School districts and university labs keep asking us for a small four-wheel, radio-driven robot base to build their projects on. They run fleets and repair them themselves, so anything that wears or fails has to come off alone, with hex keys and ordinary spanners. Plan on 300 a year, with parts and labour under 450 euros each. We have a general workshop with welding, woodwork, machining, 3D printing and electronics assembly, and regular suppliers for castings, sheet work, mouldings, springs, circuit boards and plating.

It should carry 2.3 kg in all, drive at 1.0 m/s, turn on the spot with that load on vinyl or concrete, and climb a 15 degree ramp. Dry ground only. Leave at least 35 mm under the belly for things lying on the floor. The load is usually a box of 170 x 220 mm, 60 mm high, plus up to 0.5 kg of boards and sensors. Students want to screw those down wherever they like and still see what's below them. It lives in a 450 x 450 mm locker with 200 mm of shelf height, and a pupil carries it, so under 5 kg empty.

It has to last 45 minutes of hard driving and recharge between one school day and the next with the batteries left in. They already own 24 V constant-current chargers, 0.25 A, with a 5.5 x 2.5 mm barrel plug, and two-channel 2.4 GHz handsets. I want one switch that kills everything, easy to hit by hand, and not the first thing a table leg breaks.

**Design reasoning**

**What the load asks of each wheel**

I estimate 4.0 kg empty. Adding up the pieces gives nearer 4.3 kg, so I size with that: 6.6 kg loaded, or 6.6 × 9.81 / 4 = 16.2 N a wheel. Three cases matter: turning on the spot, the ramp, and a skid turn while the robot rocks on two diagonal wheels (32.4 N each).

**1. Turning on the spot: four fixed, driven wheels**

Car-type steering can't turn on the spot. Two driven wheels with castors can, but castors that fit under a low deck stop at cable covers, and on the ramp each motor would need 0.54 N m. I drive all four wheels and steer by running the two sides at different speeds.

Sliding tyres resist a turn less when the track is wide and the wheelbase short. With a 334 mm track and 237 mm wheelbase, 0.58 of the friction acts along the wheel: 0.8 × 16.2 N × 0.58 × 65 mm = 0.49 N m. A square 334 x 334 layout would need 0.60 N m and be 464 mm long, too long for the locker.

**2. One gearmotor per wheel**

One motor a side with chains saves two motors, but each must give twice the torque, and the user gets chains to tension. I buy four 24 V, 32 mm planetary gearmotors, 35:1, rated 0.52 N m at 147 rpm and 1.0 N m at peak.
- Speed: π × 0.130 × 147 / 60 = 1.0 m/s.
- Ramp: 6.6 × 9.81 × sin 15° × 0.065 / 4 = 0.27 N m.
- Grippy ground, friction 1.4: 0.85 N m, so short turns only.

**3. A wheel that hangs on the gearhead's bearings**

The tyre's middle is 54.2 mm outside the front bearing, and the two bearings are 9.3 mm apart. At rest the front one bears 16.2 × (54.2 + 9.3) / 9.3 = 110 N. In the diagonal skid turn it bears (32.4 × 54.2 + 0.8 × 32.4 × 65) / 9.3 + 32.4 = 400 N, against a static rating of 520 N. The 6 mm steel shaft sees (32.4 × 50 + 0.8 × 32.4 × 65) / 21.2 = 156 MPa where the hub begins. C45 yields at about 340 MPa, but the bending reverses with each turn of the wheel, and the hub's edge and the snap ring's groove are notches: the fatigue life has to be worked out before release. An outboard bearing would relieve it, but adds a housing to align on every wheel.

The wheel is a catalogue 130 x 75 mm one with a 12 mm hexagon, with tyre and foam glued on. Moulds for rim, tyre and foam wouldn't pay at 1,200 wheels a year. A turned 6061 hub, 66.5 mm long, carries it out until the tyre clears the deck's edge by 6 mm.

**4. A frame that resists the wheels' twist**

The deck, two side plates and two cross ribs are all 3.04 mm 5052-H32, which welds and bends well. A bolted frame could be repaired plate by plate, but needs brackets and many screws that can work loose. I weld it at tabs.

In the diagonal skid turn a wheel twists its side plate with about 4.1 N m at deck level. One deck tab alone would see 4,065 / (25.4 × 3.04² / 6) = 104 MPa, too much for weld-softened 5052, which yields at 65 to 90 MPa. So each rib has an upright tab in the side plate, at the axle's height: 3,470 / (3.04 × 25.4² / 6) = 11 MPa.

The side plates reach down to 42 mm above the floor, 7 mm below the gearheads, and take the scrapes.

**5. Cargo below, students' boards above**

The box leaves too little of one deck for boards, so there are two. The upper one stands on four M6 threaded rods, 70 mm above the lower. It is 2.5 mm clear polycarbonate, which students can drill with less risk of cracks than acrylic. With 0.5 kg spread across its middle it sags about 5 × 270³ / (48 × 2,300 × 318) = 2.8 mm.

**6. Power in a bay under the deck**

Batteries on top would take cargo room, so packs and driver board hang between the ribs from tapped bushes, behind a clear cover. Lithium is lighter but needs a balancing charger. Two 12 V, 2.5 Ah NiMH packs in series suit the chargers the customers own. Four motors at 0.6 A draw 2.4 A: about an hour. Assuming 10 g knocks, a 290 g pack pulls on its strap with 28 N.

The board has a bridge for each motor that limits its driving current to 1.16 A, behind a 7.5 A fuse.

**7. A switch the table leg can't reach**

The rocker cuts motors and logic together. It sits with charging socket and pilot lamp in a panel 10 mm inside the deck's rear edge. Its tip stays 3.3 mm inside that edge, so a table leg between the wheels meets the frame. When it is on, its lower end stands out, and a push there switches it off.

**8. A connector for each kind of lead**

Packs, motors, switch, charger with lamp, and receiver each have their own kind or size of connector. Leads from outside the bay pass a P-clip and a grommet with a 15 mm bore, which the plugs pass one by one. The receiver is taped under the deck, with its aerial up through the rear cable slot.

**Making, at 300 a year**
- Deck and side plates: laser-cut, tumbled to break the edges, welded. No tooling, and one side plate serves both sides.
- Ribs, panel, battery straps: laser-cut and bent. The ribs' clinch-nut holes are drilled after bending.
- Hubs: turned from bar, hexagon milled, holes tapped, bore reamed last.
- Upper deck and bay cover: routed from the same polycarbonate sheet.
- Battery pads: cut from foam sheet.
- Driver board: four-layer FR4.
- Bought: gearmotors, wheels, packs, receiver, switch parts, connectors, rods, box straps and fasteners.

**Assembly**
1. Stud-weld twelve bushes under the deck. Press the clinch nuts into the ribs, join ribs and side plates, lay on the deck, weld.
2. Fit the rods now; the motors will half cover their lower nuts.
3. Snap in the grommets. Screw on the motors from outside.
4. With the frame on its back, fit receiver, bench-tested panel, board, packs, plugs, clips and cover.
5. Push each hub home on its shaft, tighten two set screws, and add the wheel with one M4 screw.
6. Level the upper nuts and fit the clear deck. Two box straps are packed loose with the robot.
7. Check each wheel's direction, since the four motor plugs are alike.

Threadlocker crazes plastics, so the wheel, cover and clip screws have a nylon patch instead.

**Service:** a wheel comes off with one screw. A motor needs wheel and hub off, four screws out, and bay cover and P-clip undone so that its plug can be pulled. A rear motor also needs the switch panel out, since it must slide inward to free its shaft. The receiver needs the panel out too, as it lies above the switch. With the cover off, packs and board each unscrew alone, and so does the panel once the rear P-clip is undone.

**Check against the brief**
- Payload 2.3 kg: not shown until the shaft's fatigue life is worked out; if that is too short, it takes gearheads with a thicker shaft. At friction 0.8 the front bearing bears 400 of its 520 N. At 1.4 the motors stall before they can turn it on two diagonal wheels, but a sideways shove there puts about 540 N on a bearing rated 520 N. That is the weakest spot, and it stays open: the gearheads need a stronger front bearing, or their two bearings farther apart. The robot isn't for jumps.
- 1.0 m/s: not shown; 24 V and rated torque give just that, and the level takes less torque, which leaves some margin for the motors' spread. But the speed falls as the packs empty, and under 21.5 V the controller halves it, so it must be measured on the level after 45 minutes; if it's short, the halving must start lower, or the gearmotors need a faster winding, which draws more current, and the board a higher limit.
- Turn on vinyl or concrete: met at friction 0.8 with the load shared evenly by all four wheels, 0.49 of the rated 0.52 N m. A box pushed to one end of the deck can take the nearer wheels a little over that, so the motors' heat in long turns has to be measured. To be tested on grippier concrete, and on uneven floors: there is no suspension, and on two diagonal wheels each needs 0.98 N m, just under the peak, and 1.7 at friction 1.4. If concrete proves that grippy, it takes stronger gearmotors and a higher limit on the board, or a frame that keeps all four wheels down.
- 15 degree ramp: met, 0.27 of the rated 0.52 N m. There is no brake: with the motors shorted I estimate a creep of 0.1 m/s, to be tested, and switched off it may roll, which is a miss. The driver board needs relays that short the motors when the power is off, so that the robot creeps instead; whether they fit on the board has to be checked. Even then it can't be parked on a ramp, which the brief doesn't ask.
- 35 mm belly: met, 42 mm.
- Locker: met, 409 x 367 x 172 mm, as long as the boards on the clear deck stand no more than 33 mm high.
- Under 5 kg: met by estimate, 4.0 to 4.3 kg.
- Box: met, with 191 mm between the post nuts and 70 mm of height. It goes in from the front, since the aerial stands at the rear. Loose, it could slide off on a ramp or in a sharp stop, so two hook-and-loop straps, packed loose with each robot, hold it: one goes round the front rods and behind the box, the other round the rear rods and before the box. That takes 0.88 m of each strap's 1.05 m. Without a box they can be kept round all four rods.
- Boards anywhere, view below: met, but 0.5 kg all at one long edge sags more than the 2.8 mm; to be tested.
- 45 minutes: to be tested; an hour by nominal capacity.
- Recharge: to be tested; 10 hours by capacity, about 14 with losses. The panel's socket takes their 5.5 x 2.5 mm plug, with the packs left in.
- Handset: to be tested; the controller's firmware must be written and the board tried on the bench. The receiver must speak the handsets' protocol, so which make do the schools own?
- Switch: met for killing everything and for table legs, though something lower than the deck could still strike it. Easy to hit is missed: it sits under the deck's edge between the rear wheels, where a hand is between turning tyres. So the panel must move up between the decks, with the switch higher than the tyres and still inside the lower deck's edge. The room left for box, straps and aerial, and the leads' way down through the deck, have to be worked out, and the reach tried by hand.
- Repair: met for wheels, packs and board, and for a front motor once its wheel and hub are off. Missed for the rear motors and the receiver, which need the switch panel out first; its move upward cures both. Motors and panel parts have soldered leads, which hex keys and spanners can't change. So we sell spare motors and switches with leads and plug fitted, and socket and lamp, which share a plug, in a wired panel. A dead lamp thus costs the socket too, a miss until each has its own plug, small enough to pass through its nut. Rods and nuts are M6, for a 10 mm spanner, since a metric workshop may lack the 7/16 inch one that 1/4-20 nuts take. Tyres and frame plates are missed too: a worn tyre costs a whole wheel, and a bent plate a new frame. I know no cheap cure for either: will the schools accept that?
- Dry ground: met; nothing is sealed.
- 450 euros: not costed; parts and labour have to be added up before release. Catalogue wheels and motors, untooled sheet parts and the shared side plate serve it.

The model that follows shows the robot without its loose straps, and doesn't have the relays, the better bearings, the lamp's own plug or the switch's new place yet. Its release waits for these, for the shaft's fatigue life, the costing and the tests, and for the schools' answers on handsets, tyres and frames.

design.py (build123d, millimetres) builds the pieces and their assembly, and ends with product, the parts list, where each made piece names the folder of its shop programs. Its other words: bodies: what moves as one, the first standing still; joins: how the copies of a body hold; joints: a tree, each at 0 in the pose drawn; holds_by: the pair that keeps a setting, or hand, or load; flexible: thin and springy; couples: gears, screws, belts and cables; rolls: how it runs on the floor; cables: drawn only; order: each copy with the way it comes from, and how far; show: about six seconds of the product at work; along: threaded on before the wire is fixed; carries: the load of its use; yearly: how many are made in a year; spec: the ratings, loads, sizes and flows of such a product; drives: what moves each axis; tools: tool points with their payload; unit: two parts of one bought reducer or screw. Part 1 of 2:

FILE: design.py
"""Four-wheel skid-steer robot platform: welded aluminium frame, four gearmotors, chevron tyres and a clear upper deck.

x runs along the axles, the front is toward -y and the left side toward +x.
"""
import math
from collections import namedtuple

from build123d import *


# Axes
TYRE_R = 65
AXLE_Z = TYRE_R
AXLE_Y = 118.5  # half the wheelbase
WHEEL_X = 167  # half the track
CORNERS = {"front left": (1, -1), "front right": (-1, -1), "rear right": (-1, 1), "rear left": (1, 1)}

# Screws
M3, M3_CLEAR, M4, M4_DRILL = 3, 3.4, 4, 3.3
M3_WASHER_T, M4_WASHER_T, SET_SCREW_L = 0.5, 0.8, 6

# Frame
PLATE = 3.04  # stock sheet
DECK_W, DECK_L, DECK_CORNER = 247, 294, 6
DECK_TOP = 94
DECK_UNDER = DECK_TOP - PLATE
CLEARANCE = 42  # floor to frame
FRAME_H = DECK_UNDER - CLEARANCE
CABLE_SLOT_W, CABLE_SLOT_L, CABLE_SLOT_Y = 10, 37, 115
SIDE_X, SIDE_CORNER = 114.3, 13
SIDE_IN, SIDE_OUT = SIDE_X - PLATE / 2, SIDE_X + PLATE / 2
RIB_Y = 76
RIB_IN, RIB_OUT = RIB_Y - PLATE / 2, RIB_Y + PLATE / 2
TAB_L, TAB_PLAY = 25.4, 0.3
TAB_PROUD, TAB_CORNER = 0.8, 0.8
SIDE_TABS = (-101, 0, 101)
RIB_TABS = (-88, 88)
END_TAB_Z = 68

# Posts and upper deck
POST_X, POST_Y = 101.5, 135
ROD_D, ROD_PITCH, ROD_L = 6, 1, 90  # M6 x 90
NUT_AF, NUT_H = 10, 5.2  # ISO 4032
POST_HOLE, TOP_HOLE = 6.6, 7
TOP_W, TOP_L, TOP_T, TOP_CORNER = 244, 286, 2.5, 7
TOP_UNDER = 164.2
POST_TOP = TOP_UNDER + TOP_T + NUT_H

# Gearmotor
GEAR_D, GEAR_L, GEAR_COVER = 32, 33.4, 6.4
BOSS_D, BOSS_H, BOSS_PLAY = 18, 3, 0.3
MOTOR_PCD = 26  # four M3
SHAFT_D, SHAFT_L, SHAFT_FLAT, FLAT_L, SHAFT_EDGE = 6, 20, 5.5, 14, 0.8
CAN_D, CAN_L = 30, 38.6
FLUX_D, FLUX_L = 31.6, 26
VENT_W, VENT_L, VENT_ANGLE = 6, 4.4, 25
STOP_W, STOP_L, STOP_ANGLE = 3, 1.2, 60
CAP_L, CAP_RIM, CAP_DISH, TAIL_D, TAIL_H = 4, 2.5, 0.6, 10, 2.5
MOTOR_L = GEAR_L + CAN_L + CAP_L
CAN_MIDDLE = -GEAR_L - CAN_L / 2
TAG_R, TAG_T, TAG_W, TAG_L, TAG_ANGLE = 10.5, 0.5, 2.8, 4, 45

# Inside the gearmotor: two planetary stages in one ring, 6.75 x 5.18 = 35 to 1
MODULE, PRESSURE_ANGLE, BACKLASH, RING_TEETH, RING_SHIFT, PLANETS = 0.5, 20, 0.04, 46, 0.16, 3
PIN_D, CARRIER_D, CARRIER_T, END_PLAY, RUNNING_PLAY = 3, 20, 2.2, 0.2, 0.04
RING_END = GEAR_COVER - GEAR_L
Stage = namedtuple("Stage", "sun sun_shift planet planet_shift radius width z")
FIRST = Stage(sun=8, sun_shift=0.39, planet=18, planet_shift=0.43, radius=6.85, width=4, z=RING_END + END_PLAY)
SECOND = Stage(sun=11, sun_shift=0.4, planet=17, planet_shift=RING_SHIFT, radius=7.25, width=5.5, z=FIRST.z + FIRST.width + CARRIER_T + 2 * END_PLAY)
# The wheel hangs on the gearhead's own two bearings, 696ZZ, static rating 520 N. With the full payload the front one bears 110 N at rest,
# and 400 N in a skid turn on two diagonal wheels. The platform is not meant for jumps.
BEARING_D, BEARING_W, BEARING_Z, COLLAR_D = 15, 5, (-2.5, -11.8), 8
CAN_WALL, NOSE_D, NOSE_H = 1, 10, 3
ROTOR_D, ROTOR_SHAFT, ROTOR_SLOTS, STACK_L, AIR_GAP = 21.6, 2.5, 5, 20, 0.3
WINDING_D, WINDING_L, COMMUTATOR_D, COMMUTATOR_L, BRUSH = 18, 28, 7, 5, 3
MAGNET_L, MAGNET_ARC = 24, 130
FLAT_ANGLE = -90  # the shaft's flat and the set screws face the floor, clear of the deck's edge

# Rim of the bought wheel: 2.2 inch bead seats, 12 mm hobby hexagon
RIM_HALF, LIP_R, LIP_T, LIP_W = 33, 31.5, 3, 2
LEDGE_DEEP, LEDGE_R, STEP_DEEP, MOUTH_R = 0.8, 26, 3.6, 23.4
SEAT_R, BEAD_W = 28, 3
KEEPER_R, KEEPER_T = 30, 1.5
BEAD_OUT = RIM_HALF - LIP_T
BEAD_IN = BEAD_OUT - BEAD_W
DISH_Z, DISH_R, WEB_T, RIDGE_R, RIDGE_H = 19, 23, 2.5, 19.5, 0.8
BARREL_R, BARREL_WALL, RIM_ROUND = 26.6, 2, 0.7
HEX_AF, HEX_PLAY, HEX_DEEP, HEX_LEAD, HEX_WALL = 12, 0.25, 7, 0.5, 1.6
PAD_D, PAD_H, WHEEL_HOLE = 12, 0.8, 4.3
SPOKES, SPOKE_T, SPOKE_END_Z, SPOKE_END_R = 6, 1.9, -28, 14
STUD_PCD, STUD_AF, STUD_H = 26, 3.4, 1.5
RIVETS, RIVET_PCD, RIVET_D = 18, 49.2, 2
DRAFT, SLIDE_DRAFT = 1, 0.1  # degrees; mm on the flanks of the bead grooves

# Tyre of the bought wheel: sections as (radius, distance from the middle plane)
LUGS, LUG_W, LUG_END_W, LUG_SWEEP, LUG_DRAFT = 18, 10.6, 4, 20, 10  # widths where the flanks meet a plane 1 above the crown
LUG_TIP, LUG_FLANK, LUG_FOOT = (56.6, 36), (52, 37.5), (46, 36.4)
LUG_START = -TYRE_R * math.sin(math.radians(LUG_SWEEP / 2))  # a bar's middle line, seen from above it
LUG_SLOPE = -LUG_START * (1 + LUG_TIP[0] / TYRE_R) / LUG_TIP[1]
CROWN_R = 61  # the floor of the grooves
TYRE_WALL, BEAD_TAPER, BEAD_STRETCH = 1.5, 0.2, 0.6  # the beads are moulded smaller than their seats
SIDEWALL = [(32, 31.5), (38, 35.4), (45, 37.2), (52.1, 35.2), (56.2, 29.5)]
WALL_RIB_R, WALL_RIB_Z, WALL_RIB_D = 44, 36.9, 1.2  # the thin ring round each sidewall
LINER = [(KEEPER_R, BEAD_IN), (37, 31.3), (43, 34.3), (50, 32.7), (56, 25.3)]
FOAM_BORE_R, FOAM_FOOT, FOAM_FLANK = 27, 24.5, (41, 28)
TREAD_ANGLE = {"front left": 8, "front right": 11, "rear right": 16, "rear left": 17}

# Hub
HUB_L, HUB_D, COLLAR_L, SHANK_D, HUB_HEX_L, HUB_EDGE = 66.5, 17, 18, 14, 8, 0.5
HUB_X = WHEEL_X + DISH_Z - WEB_T - HUB_L
HUB_BORE_L = SIDE_IN + SHAFT_L - HUB_X  # the shaft's end seats on the bore's flat floor, which keeps the hub 1.2 off the side plate
BORE_DRILL, REAMER_SHORT, SET_SCREW_Z = 5.8, 0.5, (4.5, 10.5)
HUB_THREAD_L, HUB_DRILL_L = 10, 14

# Bay between the ribs: all in it hangs from the deck and faces the floor, behind one cover
BUSH_D, BUSH_L, BUSH_FLANGE, BUSH_THREAD_L = 8, 10, 9, 6.5  # tapped weld stud M3; its end is a seat of 35 mm2 for a clip or a strap
COVER_W, COVER_L, COVER_T, COVER_TOP, COVER_CORNER = 220, 144, TOP_T, 46.7, 6
COVER_SCREW_X, COVER_SCREW_Y, COVER_HOLE, CLINCH_HOLE = 90, 64, 4.4, 4.2
COVER_VENTS, COVER_VENT_PITCH, COVER_VENT_W, COVER_VENT_L = 7, 10, 3.2, 50
RIB_BEND_R, RIB_FLANGE, FLANGE_CORNER = 3.8, 20, 3
RIB_WEB_H = DECK_UNDER - COVER_TOP - RIB_BEND_R - PLATE
PACK_W, PACK_L, PACK_H, PACK_X, CELL_D = 51, 72, 29, 68, 14.4  # ten AA cells in two layers
SHEET, BEND_R, STRAP_CORNER, PACK_PLAY = 1.52, 1.6, 3, 1
STRAP_W, STRAP_SPAN, STRAP_FOOT, STRAP_HOLE_Y, STRAP_SLOT = 25, PACK_L + PACK_PLAY, 15, 47, 5
EAR_W, EAR_SPAN, EAR_H = 20, PACK_W + PACK_PLAY, 15
FOAM_PAD_L, FOAM_PAD_T, FOAM_PAD_SQUEEZE = 56, 6, 1.95
STRAP_H = PACK_H + FOAM_PAD_T - FOAM_PAD_SQUEEZE - BUSH_L
GROMMET_HOLE, GROMMET_BORE, GROMMET_D, GROMMET_LIP, GROMMET_BARB, GROMMET_Z = 20, 15, 25, 2, 0.8, 75  # the plugs pass the bore one by one
FRONT_CLIP_D, REAR_CLIP_D = 4, 8
CLIP_W, CLIP_T, CLIP_BEND, CLIP_HOLE, CLIP_SCREW_X, CLIP_END, CLIP_Y = 10, 1.2, 1, 4.4, 10, 15, 88

# Switch panel, wired on the bench and screwed to two bushes. All on it stays 3 inside the deck's rear edge, so that the frame takes the knocks
PANEL_W, PANEL_H, PANEL_CORNER, PANEL_RECESS, PANEL_GAP = 70, 46, 4, 10, 1  # the height and the gap count from the deck
PANEL_OUT = DECK_L / 2 - PANEL_RECESS
PANEL_IN = PANEL_OUT - PLATE
PANEL_EAR_W, PANEL_EAR_L, PANEL_RELIEF, PANEL_HOLE = 13, 25, 3.5, 3.8
PANEL_SCREW_X, PANEL_SCREW_Y = (PANEL_W - PANEL_EAR_W) / 2, AXLE_Y  # a straight key passes between the motors' wires
PANEL_BEND = BUSH_L + PLATE + RIB_BEND_R  # from the deck down to where the ears' bends begin
PANEL_THREAD, PANEL_PLAY, PANEL_NUT_AF, PANEL_NUT_H = 12, 0.3, 14, 2.5
SWITCH_L, SWITCH_W, SWITCH_H, SWITCH_BEZEL, SWITCH_X, SWITCH_Z = 27, 12, 16, 2, 9, 63  # snap-in rocker for a 27.3 x 12.3 cut-out
SWITCH_ARM_L, SWITCH_ARM_T, SWITCH_BARB, SWITCH_TAGS, SWITCH_TAG_L = 13, 0.8, 0.6, (9, 0), 8
ROCKER_R, ROCKER_W, ROCKER_DEEP, ROCKER_END, ROCKER_MIDDLE, SWITCH_TILT = 11, 10, 4, 4.6, 3.4, 13
JACK_FLANGE, JACK_L, JACK_FLATS, JACK_TAGS, JACK_TAG_L, JACK_X, JACK_Z = 13.8, 14, 11, (0, -4), 4.5, -9, 69
LAMP_THREAD, LAMP_L, LAMP_BEZEL, LAMP_BEZEL_H, LAMP_LENS, LAMP_NUT_AF, LAMP_NUT_H, LAMP_X, LAMP_Z = 8, 18, 10, 1.5, 5, 10, 2, JACK_X, 53
LAMP_TAGS, LAMP_TAG_L = (-1.6, 1.6), 5

# Receiver, under the deck at the rear slot: its aerial stands up through the slot, the radiating 31 mm clear above the metal
RECEIVER_L, RECEIVER_W, RECEIVER_H, RECEIVER_Y, RECEIVER_PITCH = 33, 17, 12, 124, 2.54
AERIAL_D, AERIAL_L = 1.6, 38

# Driver board: it hangs parts down, so its +x is the robot's right
BOARD_W, BOARD_L, BOARD_T, BOARD_CORNER = 76, 96, 1.6, 3
BOARD_HOLES_X, BOARD_HOLES_Y, BOARD_HOLE = 66, 86, 3.7

# Each kind of lead has a kind of connector to itself. end: the housing beyond the outer pins; base and top: heights of the header, and with its plug
Connector = namedtuple("Connector", "ways pitch drill post end front back base top wire")
MOTOR_WIRE, POWER_WIRE, SIGNAL_WIRE = 1.8, 2.2, 1.4  # over the insulation: 0.35, 1 and 0.2 mm2
VH = Connector(ways=2, pitch=3.96, drill=1.7, post=1.14, end=1.98, front=-4.8, back=2, base=3.2, top=16.6, wire=POWER_WIRE)
MINI_FIT = Connector(ways=2, pitch=5.5, drill=1.4, post=0.9, end=2.05, front=-2.7, back=2.7, base=12.8, top=22.8, wire=POWER_WIRE)
XH2 = Connector(ways=2, pitch=2.5, drill=1, post=0.64, end=2.45, front=-3.4, back=2.35, base=7, top=9.8, wire=MOTOR_WIRE)
XH4 = XH2._replace(ways=4, drill=0.95)
PH4 = Connector(ways=4, pitch=2, drill=0.75, post=0.5, end=1.95, front=-2.8, back=1.7, base=6, top=8, wire=SIGNAL_WIRE)
VH_BARB_Z, VH_WALL, VH_BARB = 7.4, 1.2, 0.5
SHROUD_WALL, SHROUD_FLOOR, CATCH, CATCH_W, CATCH_H, PLUG_PLAY, PIN_TAIL, WIRE_POCKET = 0.6, 1.6, 0.4, 2, 1.5, 0.05, 3.4, 2
SOCKET_ROW, MOTOR_SOCKET_X, POWER_SOCKET_X, RADIO_SOCKET_Y = 40, 9, 22, 13
PACKS = {"left pack": 1, "right pack": -1}
SOCKETS = {**{corner: (XH2, -side * MOTOR_SOCKET_X, end * SOCKET_ROW) for corner, (side, end) in CORNERS.items()},
           **{pack: (VH, -side * POWER_SOCKET_X, -SOCKET_ROW) for pack, side in PACKS.items()},
           "switch": (MINI_FIT, -POWER_SOCKET_X, SOCKET_ROW), "panel": (XH4, POWER_SOCKET_X, SOCKET_ROW), "radio": (PH4, 0, RADIO_SOCKET_Y)}

UP = (Align.CENTER, Align.CENTER, Align.MIN)
DOWN = (Align.CENTER, Align.CENTER, Align.MAX)


def other_half(points):
    return [(r, -z) for r, z in points]


# Frame

def tab():
    """A tab across the y = 0 edge of a plate, long enough to pass through the next plate."""
    with BuildSketch() as sketch:
        RectangleRounded(TAB_L, 2 * (PLATE + TAB_PROUD), TAB_CORNER)
    return sketch.sketch


def make_lower_deck():
    with BuildPart() as deck:
        with BuildSketch():
            RectangleRounded(DECK_W, DECK_L, DECK_CORNER)
            with GridLocations(0, 2 * CABLE_SLOT_Y, 1, 2):
                RectangleRounded(CABLE_SLOT_W, CABLE_SLOT_L, 1, mode=Mode.SUBTRACT)
            with Locations(*[(x, y) for x in (-SIDE_X, SIDE_X) for y in SIDE_TABS]):
                Rectangle(PLATE + TAB_PLAY, TAB_L + TAB_PLAY, mode=Mode.SUBTRACT)
            with Locations(*[(x, y) for x in RIB_TABS for y in (-RIB_Y, RIB_Y)]):
                Rectangle(TAB_L + TAB_PLAY, PLATE + TAB_PLAY, mode=Mode.SUBTRACT)
            with GridLocations(2 * POST_X, 2 * POST_Y, 2, 2):
                Circle(POST_HOLE / 2, mode=Mode.SUBTRACT)
        extrude(amount=PLATE)
    return deck.part


def make_side_plate():
    """y = 0 is the edge under the deck."""
    with BuildPart() as plate:
        with BuildSketch() as outline:
            Rectangle(DECK_L, FRAME_H, align=(Align.CENTER, Align.MAX))
            fillet(outline.vertices().group_by(Axis.Y)[0], SIDE_CORNER)
            with Locations(*[(x, 0) for x in SIDE_TABS]):
                add(tab())
            with Locations((-RIB_Y, END_TAB_Z - DECK_UNDER), (RIB_Y, END_TAB_Z - DECK_UNDER)):
                Rectangle(PLATE + TAB_PLAY, TAB_L + TAB_PLAY, mode=Mode.SUBTRACT)
            with Locations((-AXLE_Y, AXLE_Z - DECK_UNDER), (AXLE_Y, AXLE_Z - DECK_UNDER)):
                Circle((BOSS_D + BOSS_PLAY) / 2, mode=Mode.SUBTRACT)  # gearhead's pilot and screws
                with PolarLocations(MOTOR_PCD / 2, 4, 45):
                    Circle(M3_CLEAR / 2, mode=Mode.SUBTRACT)
        extrude(amount=PLATE)
    return plate.part


def rib_web():
    """A rib from the deck, y = 0, down to its bend."""
    with BuildSketch() as web:
        Rectangle(2 * SIDE_IN, RIB_WEB_H, align=(Align.CENTER, Align.MAX))
        with Locations(*[(x, 0) for x in RIB_TABS]):
            add(tab())
        with Locations((-SIDE_IN, END_TAB_Z - DECK_UNDER), (SIDE_IN, END_TAB_Z - DECK_UNDER)):
            add(tab(), rotation=90)
        with Locations((0, GROMMET_Z - DECK_UNDER)):
            Circle(GROMMET_HOLE / 2, mode=Mode.SUBTRACT)
    return web.sketch


def make_rib():
    """Front and rear are alike. z = 0 is the outer face; the flange that bears the cover points to +z."""
    under = COVER_TOP - DECK_UNDER
    with BuildPart() as rib:
        with BuildSketch(Plane.YZ) as section:
            Polygon((under, 0), (0, 0), (0, PLATE), (under + PLATE, PLATE), (under + PLATE, RIB_FLANGE), (under, RIB_FLANGE), align=None)
            fillet(section.vertices().sort_by_distance((under, 0))[0], RIB_BEND_R + PLATE)
            fillet(section.vertices().sort_by_distance((under + PLATE, PLATE))[0], RIB_BEND_R)
            Rectangle(2 * RIB_WEB_H, 2 * RIB_FLANGE, mode=Mode.SUBTRACT)
        extrude(amount=COVER_W / 2, both=True)
        fillet(rib.edges().filter_by(Axis.Y).group_by(Axis.Z)[-1], FLANGE_CORNER)
        with BuildSketch(Plane.XZ):
            with Locations((-COVER_SCREW_X, RIB_OUT - COVER_SCREW_Y), (COVER_SCREW_X, RIB_OUT - COVER_SCREW_Y)):
                Circle(CLINCH_HOLE / 2)
        extrude(amount=-under, mode=Mode.SUBTRACT)
        with BuildSketch():
            add(rib_web())
        extrude(amount=PLATE)
    return rib.part


def panel_web():
    """The panel's face, without its ears; y = 0 is the deck's underside."""
    jack_y, relief_x = JACK_Z - DECK_UNDER, PANEL_W / 2 - PANEL_EAR_W - PANEL_RELIEF / 2
    with BuildSketch() as web:
        with Locations((0, -PANEL_H)):
            Rectangle(PANEL_W, PANEL_H - PANEL_BEND, align=(Align.CENTER, Align.MIN))
            Rectangle(2 * relief_x - PANEL_RELIEF, PANEL_H - PANEL_GAP, align=(Align.CENTER, Align.MIN))
        fillet(web.vertices().group_by(Axis.Y)[0] + web.vertices().group_by(Axis.Y)[-1], PANEL_CORNER)
        with Locations((-relief_x, -PANEL_BEND), (relief_x, -PANEL_BEND)):
            SlotCenterToCenter(PLATE, PANEL_RELIEF, rotation=90, mode=Mode.SUBTRACT)
        with Locations((SWITCH_X, SWITCH_Z - DECK_UNDER)):
            Rectangle(SWITCH_W + PANEL_PLAY, SWITCH_L + PANEL_PLAY, mode=Mode.SUBTRACT)
        with Locations((JACK_X, jack_y)):
            Circle((PANEL_THREAD + PANEL_PLAY) / 2, mode=Mode.SUBTRACT)
        with Locations(*[(JACK_X, jack_y + way * (JACK_FLATS + PANEL_PLAY + 2) / 2) for way in (1, -1)]):  # two flats keep the socket from turning
            Rectangle(PANEL_THREAD, 2)
        with Locations((LAMP_X, LAMP_Z - DECK_UNDER)):
            Circle((LAMP_THREAD + PANEL_PLAY) / 2, mode=Mode.SUBTRACT)
    return web.sketch


def make_switch_panel():
    """z = 0 is the outer face; the two ears that lie on the bushes point to +z."""
    top, under = -BUSH_L, -BUSH_L - PLATE
    with BuildPart() as panel:
        with BuildSketch(Plane.YZ.offset(PANEL_SCREW_X)) as section:
            Polygon((-PANEL_H, 0), (top, 0), (top, PANEL_EAR_L), (under, PANEL_EAR_L), (under, PLATE), (-PANEL_H, PLATE), align=None)
            fillet(section.vertices().sort_by_distance((top, 0))[0], RIB_BEND_R + PLATE)
            fillet(section.vertices().sort_by_distance((under, PLATE))[0], RIB_BEND_R)
            Rectangle(2 * PANEL_BEND, 2 * PANEL_EAR_L, mode=Mode.INTERSECT)
        extrude(amount=PANEL_EAR_W / 2, both=True)
        fillet(panel.edges().filter_by(Axis.Y).group_by(Axis.Z)[-1], FLANGE_CORNER)
        with BuildSketch(Plane.XZ):
            with Locations((PANEL_SCREW_X, PANEL_OUT - PANEL_SCREW_Y)):
                Circle(PANEL_HOLE / 2)
        extrude(amount=-under, mode=Mode.SUBTRACT)
        mirror(about=Plane.YZ)
        with BuildSketch():
            add(panel_web())
        extrude(amount=PLATE)
    return panel.part


def make_upper_deck():
    with BuildPart() as deck:
        with BuildSketch():
            RectangleRounded(TOP_W, TOP_L, TOP_CORNER)
        extrude(amount=TOP_T)
        with GridLocations(2 * POST_X, 2 * POST_Y, 2, 2):
            Hole(TOP_HOLE / 2)
    return deck.part


# Wheels, bought with tyre and foam glued on: the axle is z, the middle of the wheel z = 0, the outside +z

def make_rim():
    ledge_z, step_z, bead_r = RIM_HALF - LEDGE_DEEP, RIM_HALF - STEP_DEEP, LIP_R - LIP_W
    web_z, socket_r = DISH_Z - WEB_T, (HEX_AF + HEX_PLAY) / 2
    face = [(0, DISH_Z), (RIDGE_R - RIDGE_H, DISH_Z), (RIDGE_R, DISH_Z + RIDGE_H), (DISH_R, DISH_Z + RIDGE_H), (MOUTH_R, step_z), (LEDGE_R - 0.2, step_z)]
    flange = [(LEDGE_R, ledge_z), (bead_r - 0.4, ledge_z), (bead_r, RIM_HALF), (LIP_R, RIM_HALF), (LIP_R, BEAD_OUT + SLIDE_DRAFT), (SEAT_R, BEAD_OUT),
              (SEAT_R, BEAD_IN), (KEEPER_R, BEAD_IN - SLIDE_DRAFT), (KEEPER_R, BEAD_IN - KEEPER_T), (BARREL_R, BEAD_IN - KEEPER_T - 0.5)]
    with BuildPart() as rim:
        with BuildSketch(Plane.XZ) as section:
            Polygon(*face, *flange, *other_half(flange)[::-1], (BARREL_R - BARREL_WALL, web_z), (0, web_z), align=None)
            fillet(section.vertices().filter_by(lambda v: abs(v.X - DISH_R) < 0.01 or abs(v.X - BARREL_R + BARREL_WALL) < 0.01), 1.5)
            fillet(section.vertices().filter_by(lambda v: abs(abs(v.Y) - RIM_HALF) < 0.01 or abs(v.X - BARREL_R) < 0.01), RIM_ROUND)
        revolve(axis=Axis.Z)
        with BuildSketch(Plane.XY.offset(web_z)):  # boss for the hub's hexagon
            RegularPolygon(socket_r + HEX_WALL, 6, major_radius=False)
        extrude(amount=-HEX_DEEP, taper=DRAFT)
        with PolarLocations(0, SPOKES):
            add(spoke())
        with BuildSketch(Plane.XY.offset(web_z)):
            RegularPolygon(socket_r, 6, major_radius=False)
        extrude(amount=-HEX_DEEP, taper=-DRAFT / 2, mode=Mode.SUBTRACT)
        with BuildSketch(Plane.XY.offset(web_z - HEX_DEEP)):
            RegularPolygon(socket_r + HEX_LEAD, 6, major_radius=False)
        extrude(amount=2 * HEX_LEAD, taper=45, mode=Mode.SUBTRACT)
        with BuildSketch(Plane.XY.offset(DISH_Z)):
            Circle(PAD_D / 2)
        extrude(amount=PAD_H, taper=30)
        with BuildSketch(Plane.XY.offset(DISH_Z)):  # moulded wheel nuts
            with PolarLocations(STUD_PCD / 2, SPOKES, 180 / SPOKES):
                RegularPolygon(STUD_AF / 2, 6, major_radius=False)
        extrude(amount=STUD_H, taper=5)
        with BuildSketch(Plane.XY.offset(step_z)):  # moulded bead-lock rivets
            with PolarLocations(RIVET_PCD / 2, RIVETS):
                Circle(RIVET_D / 2)
        extrude(amount=1, taper=20)
        Hole(WHEEL_HOLE / 2)
    return rim.part


def spoke():
    """A drafted rib from the hexagon's boss to the barrel."""
    web_z = DISH_Z - WEB_T
    thin = SPOKE_T - 2 * (web_z - SPOKE_END_Z) * math.tan(math.radians(DRAFT / 2))
    boss_r, wall_r = SHANK_D / 2 + 1, BARREL_R - 0.3
    with BuildPart() as part:
        with BuildSketch(Plane.XZ):
            Polygon((boss_r, web_z), (boss_r, web_z - HEX_DEEP), (SPOKE_END_R, SPOKE_END_Z), (wall_r, SPOKE_END_Z), (wall_r, web_z), align=None)
        extrude(amount=SPOKE_T, both=True)
        with BuildSketch(Plane.YZ):
            Polygon((-SPOKE_T / 2, web_z), (-thin / 2, SPOKE_END_Z), (thin / 2, SPOKE_END_Z), (SPOKE_T / 2, web_z), align=None)
        extrude(amount=BARREL_R, mode=Mode.INTERSECT)
    return part.part


def lug():
    """One bar of the tread, from the crown at angle 0 back over the shoulder on the +z side."""
    (tip_r, tip_z), foot_r = LUG_TIP, LUG_FOOT[0]
    reach = tip_z + 3
    start, end = LUG_START, LUG_START + LUG_SLOPE * reach
    above = Plane.YZ.offset(TYRE_R + 1)
    with BuildPart() as bar:
        with BuildSketch(above):
            Polygon((start - LUG_W / 2, 0), (start + LUG_W / 2, 0), (end + LUG_END_W / 2, reach), (end - LUG_END_W / 2, reach), align=None)
        extrude(amount=foot_r - 4 - TYRE_R)
        draft(bar.faces().filter_by(Axis.X, reverse=True).filter_by(Axis.Z, reverse=True), above, LUG_DRAFT)
        with BuildSketch(Plane.XZ):
            with BuildLine():
                ThreePointArc((tip_r, -tip_z), (TYRE_R, 0), LUG_TIP)
                ThreePointArc(LUG_TIP, LUG_FLANK, LUG_FOOT)
                Polyline(LUG_FOOT, (CROWN_R - 3, 0), (CROWN_R - 3, -1), (tip_r, -tip_z))
            make_face()
        revolve(axis=Axis.Z, mode=Mode.INTERSECT)
    return bar.part.rotate(Axis.Z, LUG_SWEEP / 2)


def tyre_body():
    """The outside of the tyre, solid to the axle."""
    bead = [(0, BEAD_OUT), (SIDEWALL[0][0], BEAD_OUT), SIDEWALL[0]]
    bar = lug()
    pair = [bar, bar.mirror(Plane.XY).rotate(Axis.Z, 180 / LUGS)]
    with BuildPart() as body:
        with BuildSketch(Plane.XZ):
            with BuildLine():
                for side in (list, other_half):
                    Polyline(*side(bead))
                    ThreePointArc(*side(SIDEWALL[:3]))
                    ThreePointArc(*side(SIDEWALL[2:]))
                ThreePointArc(SIDEWALL[-1], (CROWN_R, 0), other_half(SIDEWALL)[-1])
                Line(bead[0], other_half(bead)[0])
            make_face()
            with Locations((WALL_RIB_R, WALL_RIB_Z), (WALL_RIB_R, -WALL_RIB_Z)):
                Circle(WALL_RIB_D / 2)
        revolve(axis=Axis.Z)
        with PolarLocations(0, LUGS):
            add(pair)
    return body.part


def tyre_room():
    """The hollow in the tyre, with the bores of its two beads."""
    bead = [(0, BEAD_OUT), (SEAT_R - BEAD_STRETCH + BEAD_TAPER, BEAD_OUT), (SEAT_R - BEAD_STRETCH, BEAD_IN), LINER[0]]
    with BuildPart() as room:
        with BuildSketch(Plane.XZ):
            with BuildLine():
                for side in (list, other_half):
                    Polyline(*side(bead))
                    ThreePointArc(*side(LINER[:3]))
                    ThreePointArc(*side(LINER[2:]))
                ThreePointArc(LINER[-1], (CROWN_R - TYRE_WALL, 0), other_half(LINER)[-1])
                Line(bead[0], other_half(bead)[0])
            make_face()
        revolve(axis=Axis.Z)
    return room.part


def make_tyre():
    with BuildPart() as tyre:
        add(tyre_body())
        add(tyre_room(), mode=Mode.SUBTRACT)
    return tyre.part


def make_foam_insert():
    flank = [(FOAM_BORE_R, 0), (FOAM_BORE_R + 0.5, FOAM_FOOT), (KEEPER_R + 1, FOAM_FOOT), FOAM_FLANK, (LINER[3][0] - 2, FOAM_FLANK[1]), LINER[-1]]
    with BuildPart() as foam:
        with BuildSketch(Plane.XZ):
            with BuildLine():
                Polyline(*flank)
                Polyline(*other_half(flank))
                ThreePointArc(LINER[-1], (CROWN_R - TYRE_WALL, 0), other_half(LINER)[-1])
            make_face()
        revolve(axis=Axis.Z)
    return foam.part


def drilled(d, depth):
    """The section of a blind hole down from z = 0, with the drill's 118 degree point."""
    return [(0, 0), (d / 2, 0), (d / 2, -depth), (0, -depth - d / 2 / math.tan(math.radians(59)))]


def make_hub():
    """z = 0 is the end toward the motor; the set screws lie along +x."""
    with BuildPart() as hub:
        with BuildSketch(Plane.XZ) as section:
            Polygon((0, 0), (HUB_D / 2, 0), (HUB_D / 2, COLLAR_L), (SHANK_D / 2, COLLAR_L + (HUB_D - SHANK_D) / 2), (SHANK_D / 2, HUB_L), (0, HUB_L), align=None)
            chamfer(section.vertices().filter_by(lambda v: v.X > 0 and v.Y == 0), HUB_EDGE)
            chamfer(section.vertices().filter_by(lambda v: v.X > 0 and v.Y == HUB_L), (SHANK_D - HEX_AF) / 2 + 0.3)
            with Locations((0, HUB_L)):
                Polygon(*drilled(M4_DRILL, HUB_DRILL_L)[::-1], align=None, mode=Mode.SUBTRACT)
        revolve(axis=Axis.Z)
        Cylinder(BORE_DRILL / 2, HUB_BORE_L, align=UP, mode=Mode.SUBTRACT)
        Cylinder(SHAFT_D / 2, HUB_BORE_L - REAMER_SHORT, align=UP, mode=Mode.SUBTRACT)  # 6 H7 for the gearhead's shaft
        Cone(SHAFT_D / 2 + HUB_EDGE, SHAFT_D / 2, HUB_EDGE, align=UP, mode=Mode.SUBTRACT)
        with Locations((0, 0, HUB_L)):
            Cylinder(M4 / 2, HUB_THREAD_L, align=DOWN, mode=Mode.SUBTRACT)  # M4 for the wheel screw
        with BuildSketch(Plane.XY.offset(HUB_L)):
            Circle(HUB_D / 2)
            RegularPolygon(HEX_AF / 2, 6, major_radius=False, mode=Mode.SUBTRACT)
        extrude(amount=-HUB_HEX_L, mode=Mode.SUBTRACT)
        with BuildSketch(Plane.YZ):
            with Locations(*[(0, z) for z in SET_SCREW_Z]):
                Circle(M4 / 2)  # M4 for two set screws, both on the shaft's flat
        extrude(amount=HUB_D, mode=Mode.SUBTRACT)
    return hub.part


# Bay under the deck

def make_bay_cover():
    """Routed from the upper deck's sheet; fuse and plugs can be seen through it."""
    with BuildPart() as cover:
        with BuildSketch():
            RectangleRounded(COVER_W, COVER_L, COVER_CORNER)
            with GridLocations(COVER_VENT_PITCH, 0, COVER_VENTS, 1):
                SlotOverall(COVER_VENT_L, COVER_VENT_W, rotation=90, mode=Mode.SUBTRACT)  # air for the bridges and the packs
        extrude(amount=COVER_T)
        with GridLocations(2 * COVER_SCREW_X, 2 * COVER_SCREW_Y, 2, 2):
            Hole(COVER_HOLE / 2)
    return cover.part


def make_battery_strap():
    """A hat over one pack, with an ear at each of the pack's long sides; z = 0 is the underside of its feet."""
    inner, outer, top = STRAP_SPAN / 2, STRAP_SPAN / 2 + SHEET, STRAP_H + SHEET
    toe = outer + STRAP_FOOT
    with BuildPart() as strap:
        with BuildSketch(Plane.YZ) as section:
            Polygon((0, STRAP_H), (inner, STRAP_H), (inner, 0), (toe, 0), (toe, SHEET), (outer, SHEET), (outer, top), (0, top), align=None)
            for corners, radius in (([(inner, STRAP_H), (outer, SHEET)], BEND_R), ([(inner, 0), (outer, top)], BEND_R + SHEET)):
                fillet([section.vertices().sort_by_distance(corner)[0] for corner in corners], radius)
            mirror(about=Plane.YZ)
        extrude(amount=STRAP_W / 2, both=True)
        fillet(strap.edges().filter_by(Axis.Z).filter_by(lambda e: abs(e.center().Y) > toe - 0.1), STRAP_CORNER)
        with BuildSketch(Plane.XZ) as ears:
            with Locations((0, top)):
                Rectangle(EAR_SPAN + 2 * SHEET, EAR_H, align=(Align.CENTER, Align.MAX))
            fillet(ears.vertices().group_by(Axis.Y)[-1], BEND_R + SHEET)
            with Locations((0, STRAP_H)):
                RectangleRounded(EAR_SPAN, 2 * EAR_H, BEND_R, align=(Align.CENTER, Align.MAX), mode=Mode.SUBTRACT)
        extrude(amount=EAR_W / 2, both=True)
        fillet(strap.edges().filter_by(Axis.X).filter_by(lambda e: abs(e.center().Z - top + EAR_H) < 0.01), STRAP_CORNER)
        with BuildSketch():
            with GridLocations(0, 2 * STRAP_HOLE_Y, 1, 2):
                SlotOverall(STRAP_SLOT, M3_CLEAR, rotation=90)
        extrude(amount=SHEET, mode=Mode.SUBTRACT)
    return strap.part


def make_battery_pad():
    with BuildPart() as pad:
        with BuildSketch():
            RectangleRounded(STRAP_W - 1, FOAM_PAD_L, 2)
        extrude(amount=FOAM_PAD_T)
    return pad.part


def pin_places(kind):
    return [(k - (kind.ways - 1) / 2) * kind.pitch for k in range(kind.ways)]


def make_driver_board():
    with BuildPart() as board:
        with BuildSketch():
            RectangleRounded(BOARD_W, BOARD_L, BOARD_CORNER)
        extrude(amount=BOARD_T)
        with GridLocations(BOARD_HOLES_X, BOARD_HOLES_Y, 2, 2):
            Hole(BOARD_HOLE / 2)
        for kind, x, y in SOCKETS.values():
            with Locations(*[(x + pin, y) for pin in pin_places(kind)]):
                Hole(kind.drill / 2)
    return board.part


# Gearmotor, bought as one unit: z = 0 is the gearhead's face, the shaft points to +z

def teeth(count, shift, addendum=0.94, dedendum=1.25, thinning=BACKLASH):
    """The section of an involute gear with its first tooth on +x."""
    angle, pitch_r = math.radians(PRESSURE_ANGLE), MODULE * count / 2
    base_r, root_r, tip_r = pitch_r * math.cos(angle), pitch_r + MODULE * (shift - dedendum), pitch_r + MODULE * (shift + addendum)
    foot_r = max(base_r, root_r - 0.1)
    flank = []
    for r in (foot_r, (foot_r + tip_r) / 2, tip_r):
        roll = math.acos(base_r / r)
        half = (math.pi / 2 + 2 * shift * math.tan(angle) - thinning / MODULE) / count + math.tan(angle) - angle - math.tan(roll) + roll
        flank.append((r * math.cos(half), r * math.sin(half)))
    with BuildSketch() as tooth:
        with BuildLine():
            for side in (flank, other_half(flank)):
                Line((0, 0), side[0])
                ThreePointArc(*side)
            Line(flank[-1], other_half(flank)[-1])
        make_face()
    with BuildSketch() as gear:
        Circle(root_r)
        with PolarLocations(0, count):
            add(tooth.sketch)
    return gear.sketch


def make_gear_cover():
    with BuildPart() as cover:
        Cylinder(GEAR_D / 2, GEAR_COVER, align=DOWN)
        chamfer(cover.edges().filter_by(GeomType.CIRCLE), 0.3)
        with Locations((0, 0, BOSS_H)):
            Cylinder(BOSS_D / 2, BOSS_H - BEARING_Z[1], align=DOWN)
        chamfer(cover.edges().group_by(Axis.Z)[-1], 0.3)
        with Locations((0, 0, BEARING_Z[0])):
            Cylinder(BEARING_D / 2, 2 * BEARING_W, align=UP, mode=Mode.SUBTRACT)
        with Locations((0, 0, BEARING_Z[1])):
            Cylinder(BEARING_D / 2, BEARING_W, align=UP, mode=Mode.SUBTRACT)
        Hole(BEARING_D / 2 - 1)
        with PolarLocations(MOTOR_PCD / 2, 4, 45):
            Cylinder(M3 / 2, GEAR_COVER, align=DOWN, mode=Mode.SUBTRACT)
        with Locations((GEAR_D / 2, 0, -GEAR_COVER / 2), (-GEAR_D / 2, 0, -GEAR_COVER / 2)):
            Cylinder(1.2, 2, rotation=(0, 90, 0), mode=Mode.SUBTRACT)
    return cover.part


def make_ring_gear():
    with BuildPart() as ring:
        with Locations((0, 0, RING_END)):
            Cylinder(GEAR_D / 2, GEAR_L - 2 * GEAR_COVER, align=UP)
        chamfer(ring.edges().filter_by(GeomType.CIRCLE), 0.3)
        with BuildSketch():
            add(teeth(RING_TEETH, RING_SHIFT, 1.25, 0.85, -BACKLASH))
        extrude(amount=-GEAR_L, mode=Mode.SUBTRACT)
    return ring.part


def make_motor_flange():
    with BuildPart() as flange:
        with Locations((0, 0, RING_END)):
            Cylinder(GEAR_D / 2, GEAR_COVER, align=DOWN)
        chamfer(flange.edges().filter_by(GeomType.CIRCLE), 0.3)
        Hole(NOSE_D / 2)
        with BuildSketch(Plane.XY.offset(-GEAR_L)):  # cored out behind
            Circle(CAN_D / 2 - 2)
            Circle(NOSE_D / 2 + 1.5, mode=Mode.SUBTRACT)
        extrude(amount=GEAR_COVER - NOSE_H, mode=Mode.SUBTRACT)
    return flange.part


def make_output_bearing():
    with BuildPart() as bearing:
        Cylinder(BEARING_D / 2, BEARING_W, align=UP)
        Hole(SHAFT_D / 2)
        with BuildSketch(Plane.XY, Plane.XY.offset(BEARING_W)):
            Circle(BEARING_D / 2 - 0.7)
            Circle(COLLAR_D / 2, mode=Mode.SUBTRACT)
        extrude(amount=0.25, both=True, mode=Mode.SUBTRACT)  # shields
    return bearing.part


def planet_carrier(stage):
    """A disc over one stage, with the planets' pins."""
    with BuildPart() as carrier:
        with Locations((0, 0, stage.z + stage.width + END_PLAY)):
            Cylinder(CARRIER_D / 2, CARRIER_T, align=UP)
            with PolarLocations(stage.radius, PLANETS):
                Cylinder((PIN_D - RUNNING_PLAY) / 2, stage.width + END_PLAY, align=DOWN)
    return carrier.part


def make_output_shaft():
    with BuildPart() as shaft:
        add(planet_carrier(SECOND))
        with Locations((0, 0, BEARING_Z[1])):
            Cylinder(COLLAR_D / 2, CARRIER_T, align=DOWN)
            Cylinder(SHAFT_D / 2 - 0.01, SHAFT_L - BEARING_Z[1], align=UP)
        chamfer(shaft.edges().group_by(Axis.Z)[-1], SHAFT_EDGE)
        with Locations((0, 0, BEARING_Z[0] + BEARING_W)):
            Cylinder(COLLAR_D / 2, 0.5, align=UP)  # snap ring
        with Locations((SHAFT_FLAT, 0, SHAFT_L)):
            Box(SHAFT_D, SHAFT_D, FLAT_L, align=DOWN, mode=Mode.SUBTRACT)
    return shaft.part


def make_first_carrier():
    """It floats between the stages, and bears the second stage's sun."""
    with BuildPart() as carrier:
        add(planet_carrier(FIRST))
        with BuildSketch(Plane.XY.offset(SECOND.z + SECOND.width)):
            add(teeth(SECOND.sun, SECOND.sun_shift))
        extrude(amount=-SECOND.width - END_PLAY)
    return carrier.part


def planet_gear(stage):
    with BuildPart() as gear:
        with BuildSketch():
            add(teeth(stage.planet, stage.planet_shift))
        extrude(amount=stage.width)
        Hole(PIN_D / 2)
    return gear.part


def make_first_planet():
    return planet_gear(FIRST)


def make_planet():
    return planet_gear(SECOND)


def lamination():
    with BuildSketch() as sheet:
        Circle(ROTOR_D / 2)
        Circle(WINDING_D / 2, mode=Mode.SUBTRACT)
        Circle(COMMUTATOR_D / 2)
        with PolarLocations(WINDING_D / 4, ROTOR_SLOTS):
            Rectangle(WINDING_D / 2 + 1, 3)
        with PolarLocations(ROTOR_D / 2, ROTOR_SLOTS, 180 / ROTOR_SLOTS):
            Rectangle(ROTOR_D - WINDING_D + 1, 1.8, mode=Mode.SUBTRACT)
    return sheet.sketch


def make_rotor():
    """Shaft, stack and the pinion that is the first stage's sun."""
    with BuildPart() as rotor:
        with BuildSketch(Plane.XY.offset(FIRST.z)):
            add(teeth(FIRST.sun, FIRST.sun_shift), rotation=180 / FIRST.sun)
        extrude(amount=FIRST.width)
        with Locations((0, 0, FIRST.z)):
            Cylinder((ROTOR_SHAFT - RUNNING_PLAY) / 2, FIRST.z + MOTOR_L + TAIL_H - 0.5, align=DOWN)
        with BuildSketch(Plane.XY.offset(CAN_MIDDLE)):
            add(lamination())
        extrude(amount=STACK_L / 2, both=True)
    return rotor.part


def make_winding():
    """The coils and the commutator."""
    with BuildPart() as winding:
        with Locations((0, 0, CAN_MIDDLE)):
            Cylinder(WINDING_D / 2 - 0.2, WINDING_L)
        fillet(winding.edges().filter_by(GeomType.CIRCLE), 3)
        with Locations((0, 0, CAN_MIDDLE - WINDING_L / 2)):
            Cylinder(COMMUTATOR_D / 2, COMMUTATOR_L, align=DOWN)
        Hole((ROTOR_SHAFT - RUNNING_PLAY) / 2, MOTOR_L)
        with BuildSketch(Plane.XY.offset(CAN_MIDDLE)):
            add(lamination())
        extrude(amount=STACK_L / 2, both=True, mode=Mode.SUBTRACT)
    return winding.part


def make_magnet():
    with BuildPart() as magnet:
        with BuildSketch(Plane.XZ):
            with Locations((ROTOR_D / 2 + AIR_GAP, CAN_MIDDLE)):
                Rectangle((CAN_D - ROTOR_D) / 2 - CAN_WALL - AIR_GAP, MAGNET_L, align=(Align.MIN, Align.CENTER))
        revolve(axis=Axis.Z, revolution_arc=MAGNET_ARC)
    return magnet.part


def make_motor_can():
    with BuildPart() as can:
        with Locations((0, 0, CAN_MIDDLE)):
            Cylinder(CAN_D / 2, CAN_L)
            Cylinder(FLUX_D / 2, FLUX_L)
        with Locations((0, 0, CAN_MIDDLE - CAN_WALL)):
            Cylinder(CAN_D / 2 - CAN_WALL, CAN_L, mode=Mode.SUBTRACT)
        with Locations((0, 0, -GEAR_L)):
            Cylinder(NOSE_D / 2, NOSE_H, align=UP)  # front bush
        Hole(ROTOR_SHAFT / 2)
        with PolarLocations(CAN_D / 2, 2):
            with Locations(*[(0, 0, CAN_MIDDLE + way * (FLUX_L + VENT_L + 1) / 2) for way in (1, -1)]):
                Box(8, VENT_W, VENT_L, mode=Mode.SUBTRACT)  # cooling windows at both ends of the flux ring
        with Locations((0, 0, CAN_MIDDLE - (FLUX_L + STOP_L + 1) / 2)):
            for way in (1, -1):
                with PolarLocations(CAN_D / 2, 2, way * STOP_ANGLE):
                    Box(3 * CAN_WALL, STOP_W, STOP_L, mode=Mode.SUBTRACT)  # slits where the magnets' stops are lanced
    return can.part


def make_motor_cap():
    with BuildPart() as cap:
        with Locations((0, 0, -MOTOR_L)):
            Cylinder(CAN_D / 2, CAP_L, align=UP)
            fillet(cap.edges().group_by(Axis.Z)[0], 0.8)
            Cylinder(TAIL_D / 2, TAIL_H, align=DOWN)  # rear bush
            chamfer(cap.edges().group_by(Axis.Z)[0], 0.8)
        with BuildSketch(Plane.XY.offset(-MOTOR_L)):  # the face lies a little below its rim
            Circle(CAN_D / 2 - CAP_RIM)
            Circle(TAIL_D / 2, mode=Mode.SUBTRACT)
        extrude(amount=CAP_DISH, mode=Mode.SUBTRACT)
        with BuildSketch(Plane.XY.offset(-MOTOR_L)):
            with PolarLocations(TAG_R - 1, 4, 45):
                Rectangle(2, 4.5)  # vents
            with PolarLocations(TAG_R, 2):
                Rectangle(TAG_T, TAG_W)
        extrude(amount=CAP_L, mode=Mode.SUBTRACT)
        Hole(ROTOR_SHAFT / 2, MOTOR_L + TAIL_H)
    return cap.part


def make_brush():
    """A solder tag that passes through the cap, with its brush on the commutator."""
    top = CAN_MIDDLE - (WINDING_L + COMMUTATOR_L - BRUSH) / 2
    with BuildPart() as brush:
        with Locations((TAG_R, 0, top)):
            Box(TAG_T, TAG_W, top + MOTOR_L + TAG_L, align=DOWN)
            Box(TAG_R - COMMUTATOR_D / 2, TAG_W, BRUSH, align=(Align.MAX, Align.CENTER, Align.MAX))
        with Locations((TAG_R, 0, -MOTOR_L - TAG_L + 1.4)):
            Cylinder(0.6, 1, rotation=(0, 90, 0), mode=Mode.SUBTRACT)
    return brush.part


# Standard parts

def hexagon_nut(across, height, d):
    face, outside = 0.48 * across, 0.6 * across
    drop = (outside - face) * math.tan(math.radians(30))
    with BuildPart() as nut:
        with BuildSketch(Plane.XZ):
            Polygon((0, 0), (face, 0), (outside, drop), (outside, height - drop), (face, height), (0, height), align=None)
        revolve(axis=Axis.Z)
        with BuildSketch():
            RegularPolygon(across / 2, 6, major_radius=False)
            Circle(d / 2, mode=Mode.SUBTRACT)
        extrude(amount=height, mode=Mode.INTERSECT)
    return nut.part


def make_post_nut():
    return hexagon_nut(NUT_AF, NUT_H, ROD_D)


def make_rod():
    with BuildPart() as rod:
        Cylinder(ROD_D / 2, ROD_L, align=DOWN)
        chamfer(rod.edges().filter_by(GeomType.CIRCLE), 0.7)
    return rod.part


def button_screw(d, length, head_d, head_h, key):
    """ISO 7380."""
    with BuildPart() as screw:
        with BuildSketch(Plane.XZ):
            with BuildLine():
                Polyline((0.2 * head_d, head_h), (0, head_h), (0, -length), (0.38 * d, -length), (d / 2, 0.12 * d - length), (d / 2, 0), (head_d / 2, 0), (head_d / 2, 0.15 * head_h))
                RadiusArc((head_d / 2, 0.15 * head_h), (0.2 * head_d, head_h), -0.55 * head_d)
            make_face()
        revolve(axis=Axis.Z)
        with BuildSketch(Plane.XY.offset(head_h)):
            RegularPolygon(key / 2, 6, major_radius=False)
        extrude(amount=-0.65 * head_h, mode=Mode.SUBTRACT)
    return screw.part


def make_long_screw():
    return button_screw(M3, 8, 5.7, 1.65, 2)


def make_short_screw():
    return button_screw(M3, 6, 5.7, 1.65, 2)


def make_wheel_screw():
    return button_screw(M4, 12, 7.6, 2.2, 2.5)


def plain_washer(bore, outside, thickness):
    """ISO 7089."""
    with BuildPart() as washer:
        Cylinder(outside / 2, thickness, align=UP)
        Hole(bore / 2)
    return washer.part


def make_wheel_washer():
    return plain_washer(4.3, 9, M4_WASHER_T)


def make_small_washer():
    return plain_washer(3.2, 7, M3_WASHER_T)


def make_set_screw():
    with BuildPart() as screw:
        Cylinder(M4 / 2, SET_SCREW_L, align=DOWN)
        chamfer(screw.edges().group_by(Axis.Z)[0], 0.45)
        with BuildSketch():
            RegularPolygon(2 / 2, 6, major_radius=False)
        extrude(amount=-2.3, mode=Mode.SUBTRACT)
    return screw.part


def make_clinch_nut():
    with BuildPart() as nut:
        Cylinder(6.3 / 2, 1.5, align=UP)
        Cylinder(CLINCH_HOLE / 2, 0.9, align=DOWN)
        Hole(M3 / 2)
    return nut.part


def make_weld_bush():
    """z = 0 is welded to the deck."""
    with BuildPart() as bush:
        Cylinder(BUSH_FLANGE / 2, 1, align=UP)
        Cylinder(BUSH_D / 2, BUSH_L, align=UP)
        with Locations((0, 0, BUSH_L)):
            Cylinder(M3 / 2, BUSH_THREAD_L, align=DOWN, mode=Mode.SUBTRACT)
    return bush.part

# Electric parts, bought

def make_battery_pack():
    with BuildPart() as pack:
        with BuildSketch(Plane.YZ):
            RectangleRounded(PACK_L, PACK_H, CELL_D / 2, align=(Align.CENTER, Align.MIN))
        extrude(amount=PACK_W / 2, both=True)
        fillet(pack.faces().filter_by(Axis.X).edges(), 1)
    return pack.part


def make_receiver():
    """z = 0 is taped to the deck; the aerial stands in a stiff sleeve."""
    with BuildPart() as receiver:
        Box(RECEIVER_L, RECEIVER_W, RECEIVER_H, align=UP)
        fillet(receiver.edges().filter_by(Axis.Z), 1.5)
        chamfer(receiver.edges().group_by(Axis.Z)[-1], 0.6)
        Cylinder(AERIAL_D / 2, AERIAL_L, align=DOWN)
        fillet(receiver.edges().group_by(Axis.Z)[0], AERIAL_D / 3)
    return receiver.part


def make_grommet():
    """z = 0 is the middle of the rib."""
    neck, face = GROMMET_HOLE / 2, PLATE / 2
    with BuildPart() as grommet:
        with BuildSketch(Plane.XZ) as section:
            Polygon((0, -face - GROMMET_LIP), (neck - 0.6, -face - GROMMET_LIP), (neck + GROMMET_BARB, -face), (neck, -face), (neck, face),
                    (GROMMET_D / 2, face), (GROMMET_D / 2, face + GROMMET_LIP), (0, face + GROMMET_LIP), align=None)
            fillet(section.vertices().group_by(Axis.X)[-1].sort_by(Axis.Y)[-1], 1.2)
        revolve(axis=Axis.Z)
        Hole(GROMMET_BORE / 2)
    return grommet.part


def p_clip(bore):
    """A P-clip as its screw closes it; the leads run along y."""
    loop_r, bend_r = (bore + CLIP_T) / 2, CLIP_BEND + CLIP_T / 2
    loop_z, leg_z = bore / 2 + CLIP_T, 1.5 * CLIP_T + 0.02
    fall = math.degrees(math.asin((loop_z - leg_z - bend_r) / (loop_r + bend_r)))
    bend_x = (loop_r + bend_r) * math.cos(math.radians(fall))
    with BuildPart() as clip:
        with BuildLine(Plane.XZ) as path:
            Line((CLIP_END, CLIP_T / 2), (0, CLIP_T / 2))
            CenterArc((0, loop_z), loop_r, -90, -270 - fall)
            CenterArc((bend_x, leg_z + bend_r), bend_r, 180 - fall, 90 + fall)
            Line((bend_x, leg_z), (CLIP_END, leg_z))
        with BuildSketch(Plane((CLIP_END, 0, CLIP_T / 2), x_dir=(0, 1, 0), z_dir=(-1, 0, 0))):
            Rectangle(CLIP_W, CLIP_T)
        sweep(path=path.line)
        fillet(clip.edges().filter_by(Axis.Z).group_by(Axis.X)[-1], 4)
        with Locations((CLIP_SCREW_X, 0)):
            Hole(CLIP_HOLE / 2)
    return clip.part


def make_cable_clip():
    return p_clip(FRONT_CLIP_D)


def make_harness_clip():
    return p_clip(REAR_CLIP_D)


def make_switch_case():
    """z = 0 seats on the panel's front; a sprung arm at each end snaps in behind it."""
    end, root = SWITCH_L / 2, SWITCH_L / 2 - SWITCH_ARM_T
    with BuildPart() as case:
        Box(SWITCH_L + 2 * SWITCH_BEZEL, SWITCH_W + 2 * SWITCH_BEZEL, SWITCH_BEZEL, align=UP)
        chamfer(case.edges().group_by(Axis.Z)[-1], 0.8)
        Box(2 * (root - SWITCH_ARM_T), SWITCH_W, SWITCH_H, align=DOWN)
        with BuildSketch(Plane.XZ):
            Polygon((0, -SWITCH_H), (end - 0.5, -SWITCH_H), (end, 0.5 - SWITCH_H), (end, -2 * PLATE), (end + SWITCH_BARB, -PLATE), (end, -PLATE),
                    (end, -0.5), (root, -0.5), (root, -SWITCH_ARM_L), (0, -SWITCH_ARM_L), align=None)
            mirror(about=Plane.YZ)
        extrude(amount=SWITCH_W / 4, both=True)
        Cylinder(ROCKER_R + 0.05, ROCKER_W + 0.1, rotation=(90, 0, 0), mode=Mode.SUBTRACT)
        with Locations(*[(x, 0, -SWITCH_H) for x in SWITCH_TAGS]):
            Box(0.8, 6.3, SWITCH_TAG_L, align=DOWN)
    return case.part


def make_switch_lever():
    """The rocker; the origin is its pivot."""
    tip = math.sqrt(ROCKER_R ** 2 - ROCKER_END ** 2)
    with BuildPart() as lever:
        with BuildSketch(Plane.XZ):
            with BuildLine():
                ThreePointArc((-tip, ROCKER_END), (0, ROCKER_MIDDLE), (tip, ROCKER_END))
                ThreePointArc((tip, ROCKER_END), (0, -ROCKER_R), (-tip, ROCKER_END))
            make_face()
            with Locations((0, -ROCKER_DEEP)):
                Rectangle(2 * ROCKER_R, ROCKER_R, align=(Align.CENTER, Align.MAX), mode=Mode.SUBTRACT)
        extrude(amount=ROCKER_W / 2, both=True)
    return lever.part


def make_panel_nut():
    return hexagon_nut(PANEL_NUT_AF, PANEL_NUT_H, PANEL_THREAD)


def make_charging_socket():
    """For a 5.5 x 2.5 barrel plug; z = 0 seats on the panel's front."""
    with BuildPart() as jack:
        Cylinder(JACK_FLANGE / 2, 2, align=UP)
        chamfer(jack.edges().group_by(Axis.Z)[-1], 0.5)
        Cylinder(PANEL_THREAD / 2, JACK_L, align=DOWN)
        with GridLocations(0, JACK_FLATS + 2, 1, 2):
            Box(PANEL_THREAD, 2, JACK_L, align=DOWN, mode=Mode.SUBTRACT)
        with Locations((0, 0, -8)):
            Cylinder(6.3 / 2, 10, align=UP, mode=Mode.SUBTRACT)
            Cylinder(2.45 / 2, 9, align=UP)
        with Locations(*[(-x, 0, -JACK_L) for x in JACK_TAGS]):
            Box(0.4, 2.2, JACK_TAG_L, align=DOWN)
    return jack.part


def make_pilot_lamp():
    """z = 0 seats on the panel's front."""
    with BuildPart() as lamp:
        Cylinder(LAMP_BEZEL / 2, LAMP_BEZEL_H, align=UP)
        chamfer(lamp.edges().group_by(Axis.Z)[-1], 0.5)
        Cylinder(LAMP_THREAD / 2, LAMP_L, align=DOWN)
        chamfer(lamp.edges().group_by(Axis.Z)[0], 0.4)
        Cylinder(LAMP_LENS / 2, 2 * LAMP_BEZEL_H, mode=Mode.SUBTRACT)
        with Locations(*[(x, 0, -LAMP_L) for x in LAMP_TAGS]):
            Box(TAG_T, TAG_W, LAMP_TAG_L, align=DOWN)
    return lamp.part


def make_lamp_lens():
    with BuildPart() as lens:
        with Locations((0, 0, -LAMP_BEZEL_H)):
            Cylinder(LAMP_LENS / 2 - 0.03, 2 * LAMP_BEZEL_H + 1, align=UP)
        fillet(lens.edges().group_by(Axis.Z)[-1], 0.9)
    return lens.part


def make_lamp_nut():
    return hexagon_nut(LAMP_NUT_AF, LAMP_NUT_H, LAMP_THREAD)


# Connectors: z = 0 is the board's top, and a plug is drawn as it sits on its header

def housing(kind, inset=0):
    """A connector's outline on the board."""
    with BuildSketch() as outline:
        with Locations((0, (kind.front + kind.back) / 2)):
            Rectangle((kind.ways - 1) * kind.pitch + 2 * (kind.end - inset), kind.back - kind.front - 2 * inset)
    return outline.sketch


def header_posts(kind, top):
    with BuildPart() as posts:
        with Locations(*[(x, 0, -PIN_TAIL) for x in pin_places(kind)]):
            Box(kind.post, kind.post, PIN_TAIL + top, align=UP)
    return posts.part


def plug_holes(kind, depth):
    """For the header's posts from below and the wires from above."""
    with BuildPart() as holes:
        with Locations(*[(x, 0) for x in pin_places(kind)]):
            Box(kind.post + 0.04, kind.post + 0.04, depth, align=UP)
            with Locations((0, 0, kind.top)):
                Cylinder(kind.wire / 2 + 0.1, WIRE_POCKET, align=DOWN)
    return holes.part


def make_power_socket():
    """JST VH header with its locking wall."""
    face = VH.back + VH_WALL
    with BuildPart() as socket:
        with BuildSketch():
            add(housing(VH))
        extrude(amount=VH.base)
        with BuildSketch(Plane.YZ):
            Polygon((VH.back, 0), (face, 0), (face, VH_BARB_Z), (face + VH_BARB, VH_BARB_Z), (face, VH_BARB_Z + 2), (VH.back, VH_BARB_Z + 2), align=None)
        extrude(amount=VH.pitch - 1.2, both=True)
        add(header_posts(VH, 10.9))
    return socket.part


def make_power_plug():
    """JST VH housing with its latch."""
    back, hook, arm = VH.back - 0.1, VH.back + VH_WALL + PLUG_PLAY, VH.back + VH_WALL + VH_BARB + PLUG_PLAY
    with BuildPart() as plug:
        with BuildSketch(Plane.YZ):
            Polygon((VH.front, VH.base), (back, VH.base), (back, VH.top), (VH.front, VH.top), align=None)
        extrude(amount=VH.pitch, both=True)
        with BuildSketch(Plane.YZ):
            Polygon((back, VH.top), (back, VH.top - 1.5), (arm, VH.top - 1.5), (arm, VH_BARB_Z), (hook, VH_BARB_Z), (arm, VH_BARB_Z - 1.5), (arm + 0.9, VH_BARB_Z - 1.5), (arm + 0.9, VH.top), align=None)
        extrude(amount=VH.pitch / 2, both=True)
        add(plug_holes(VH, 11.7), mode=Mode.SUBTRACT)
    return plug.part
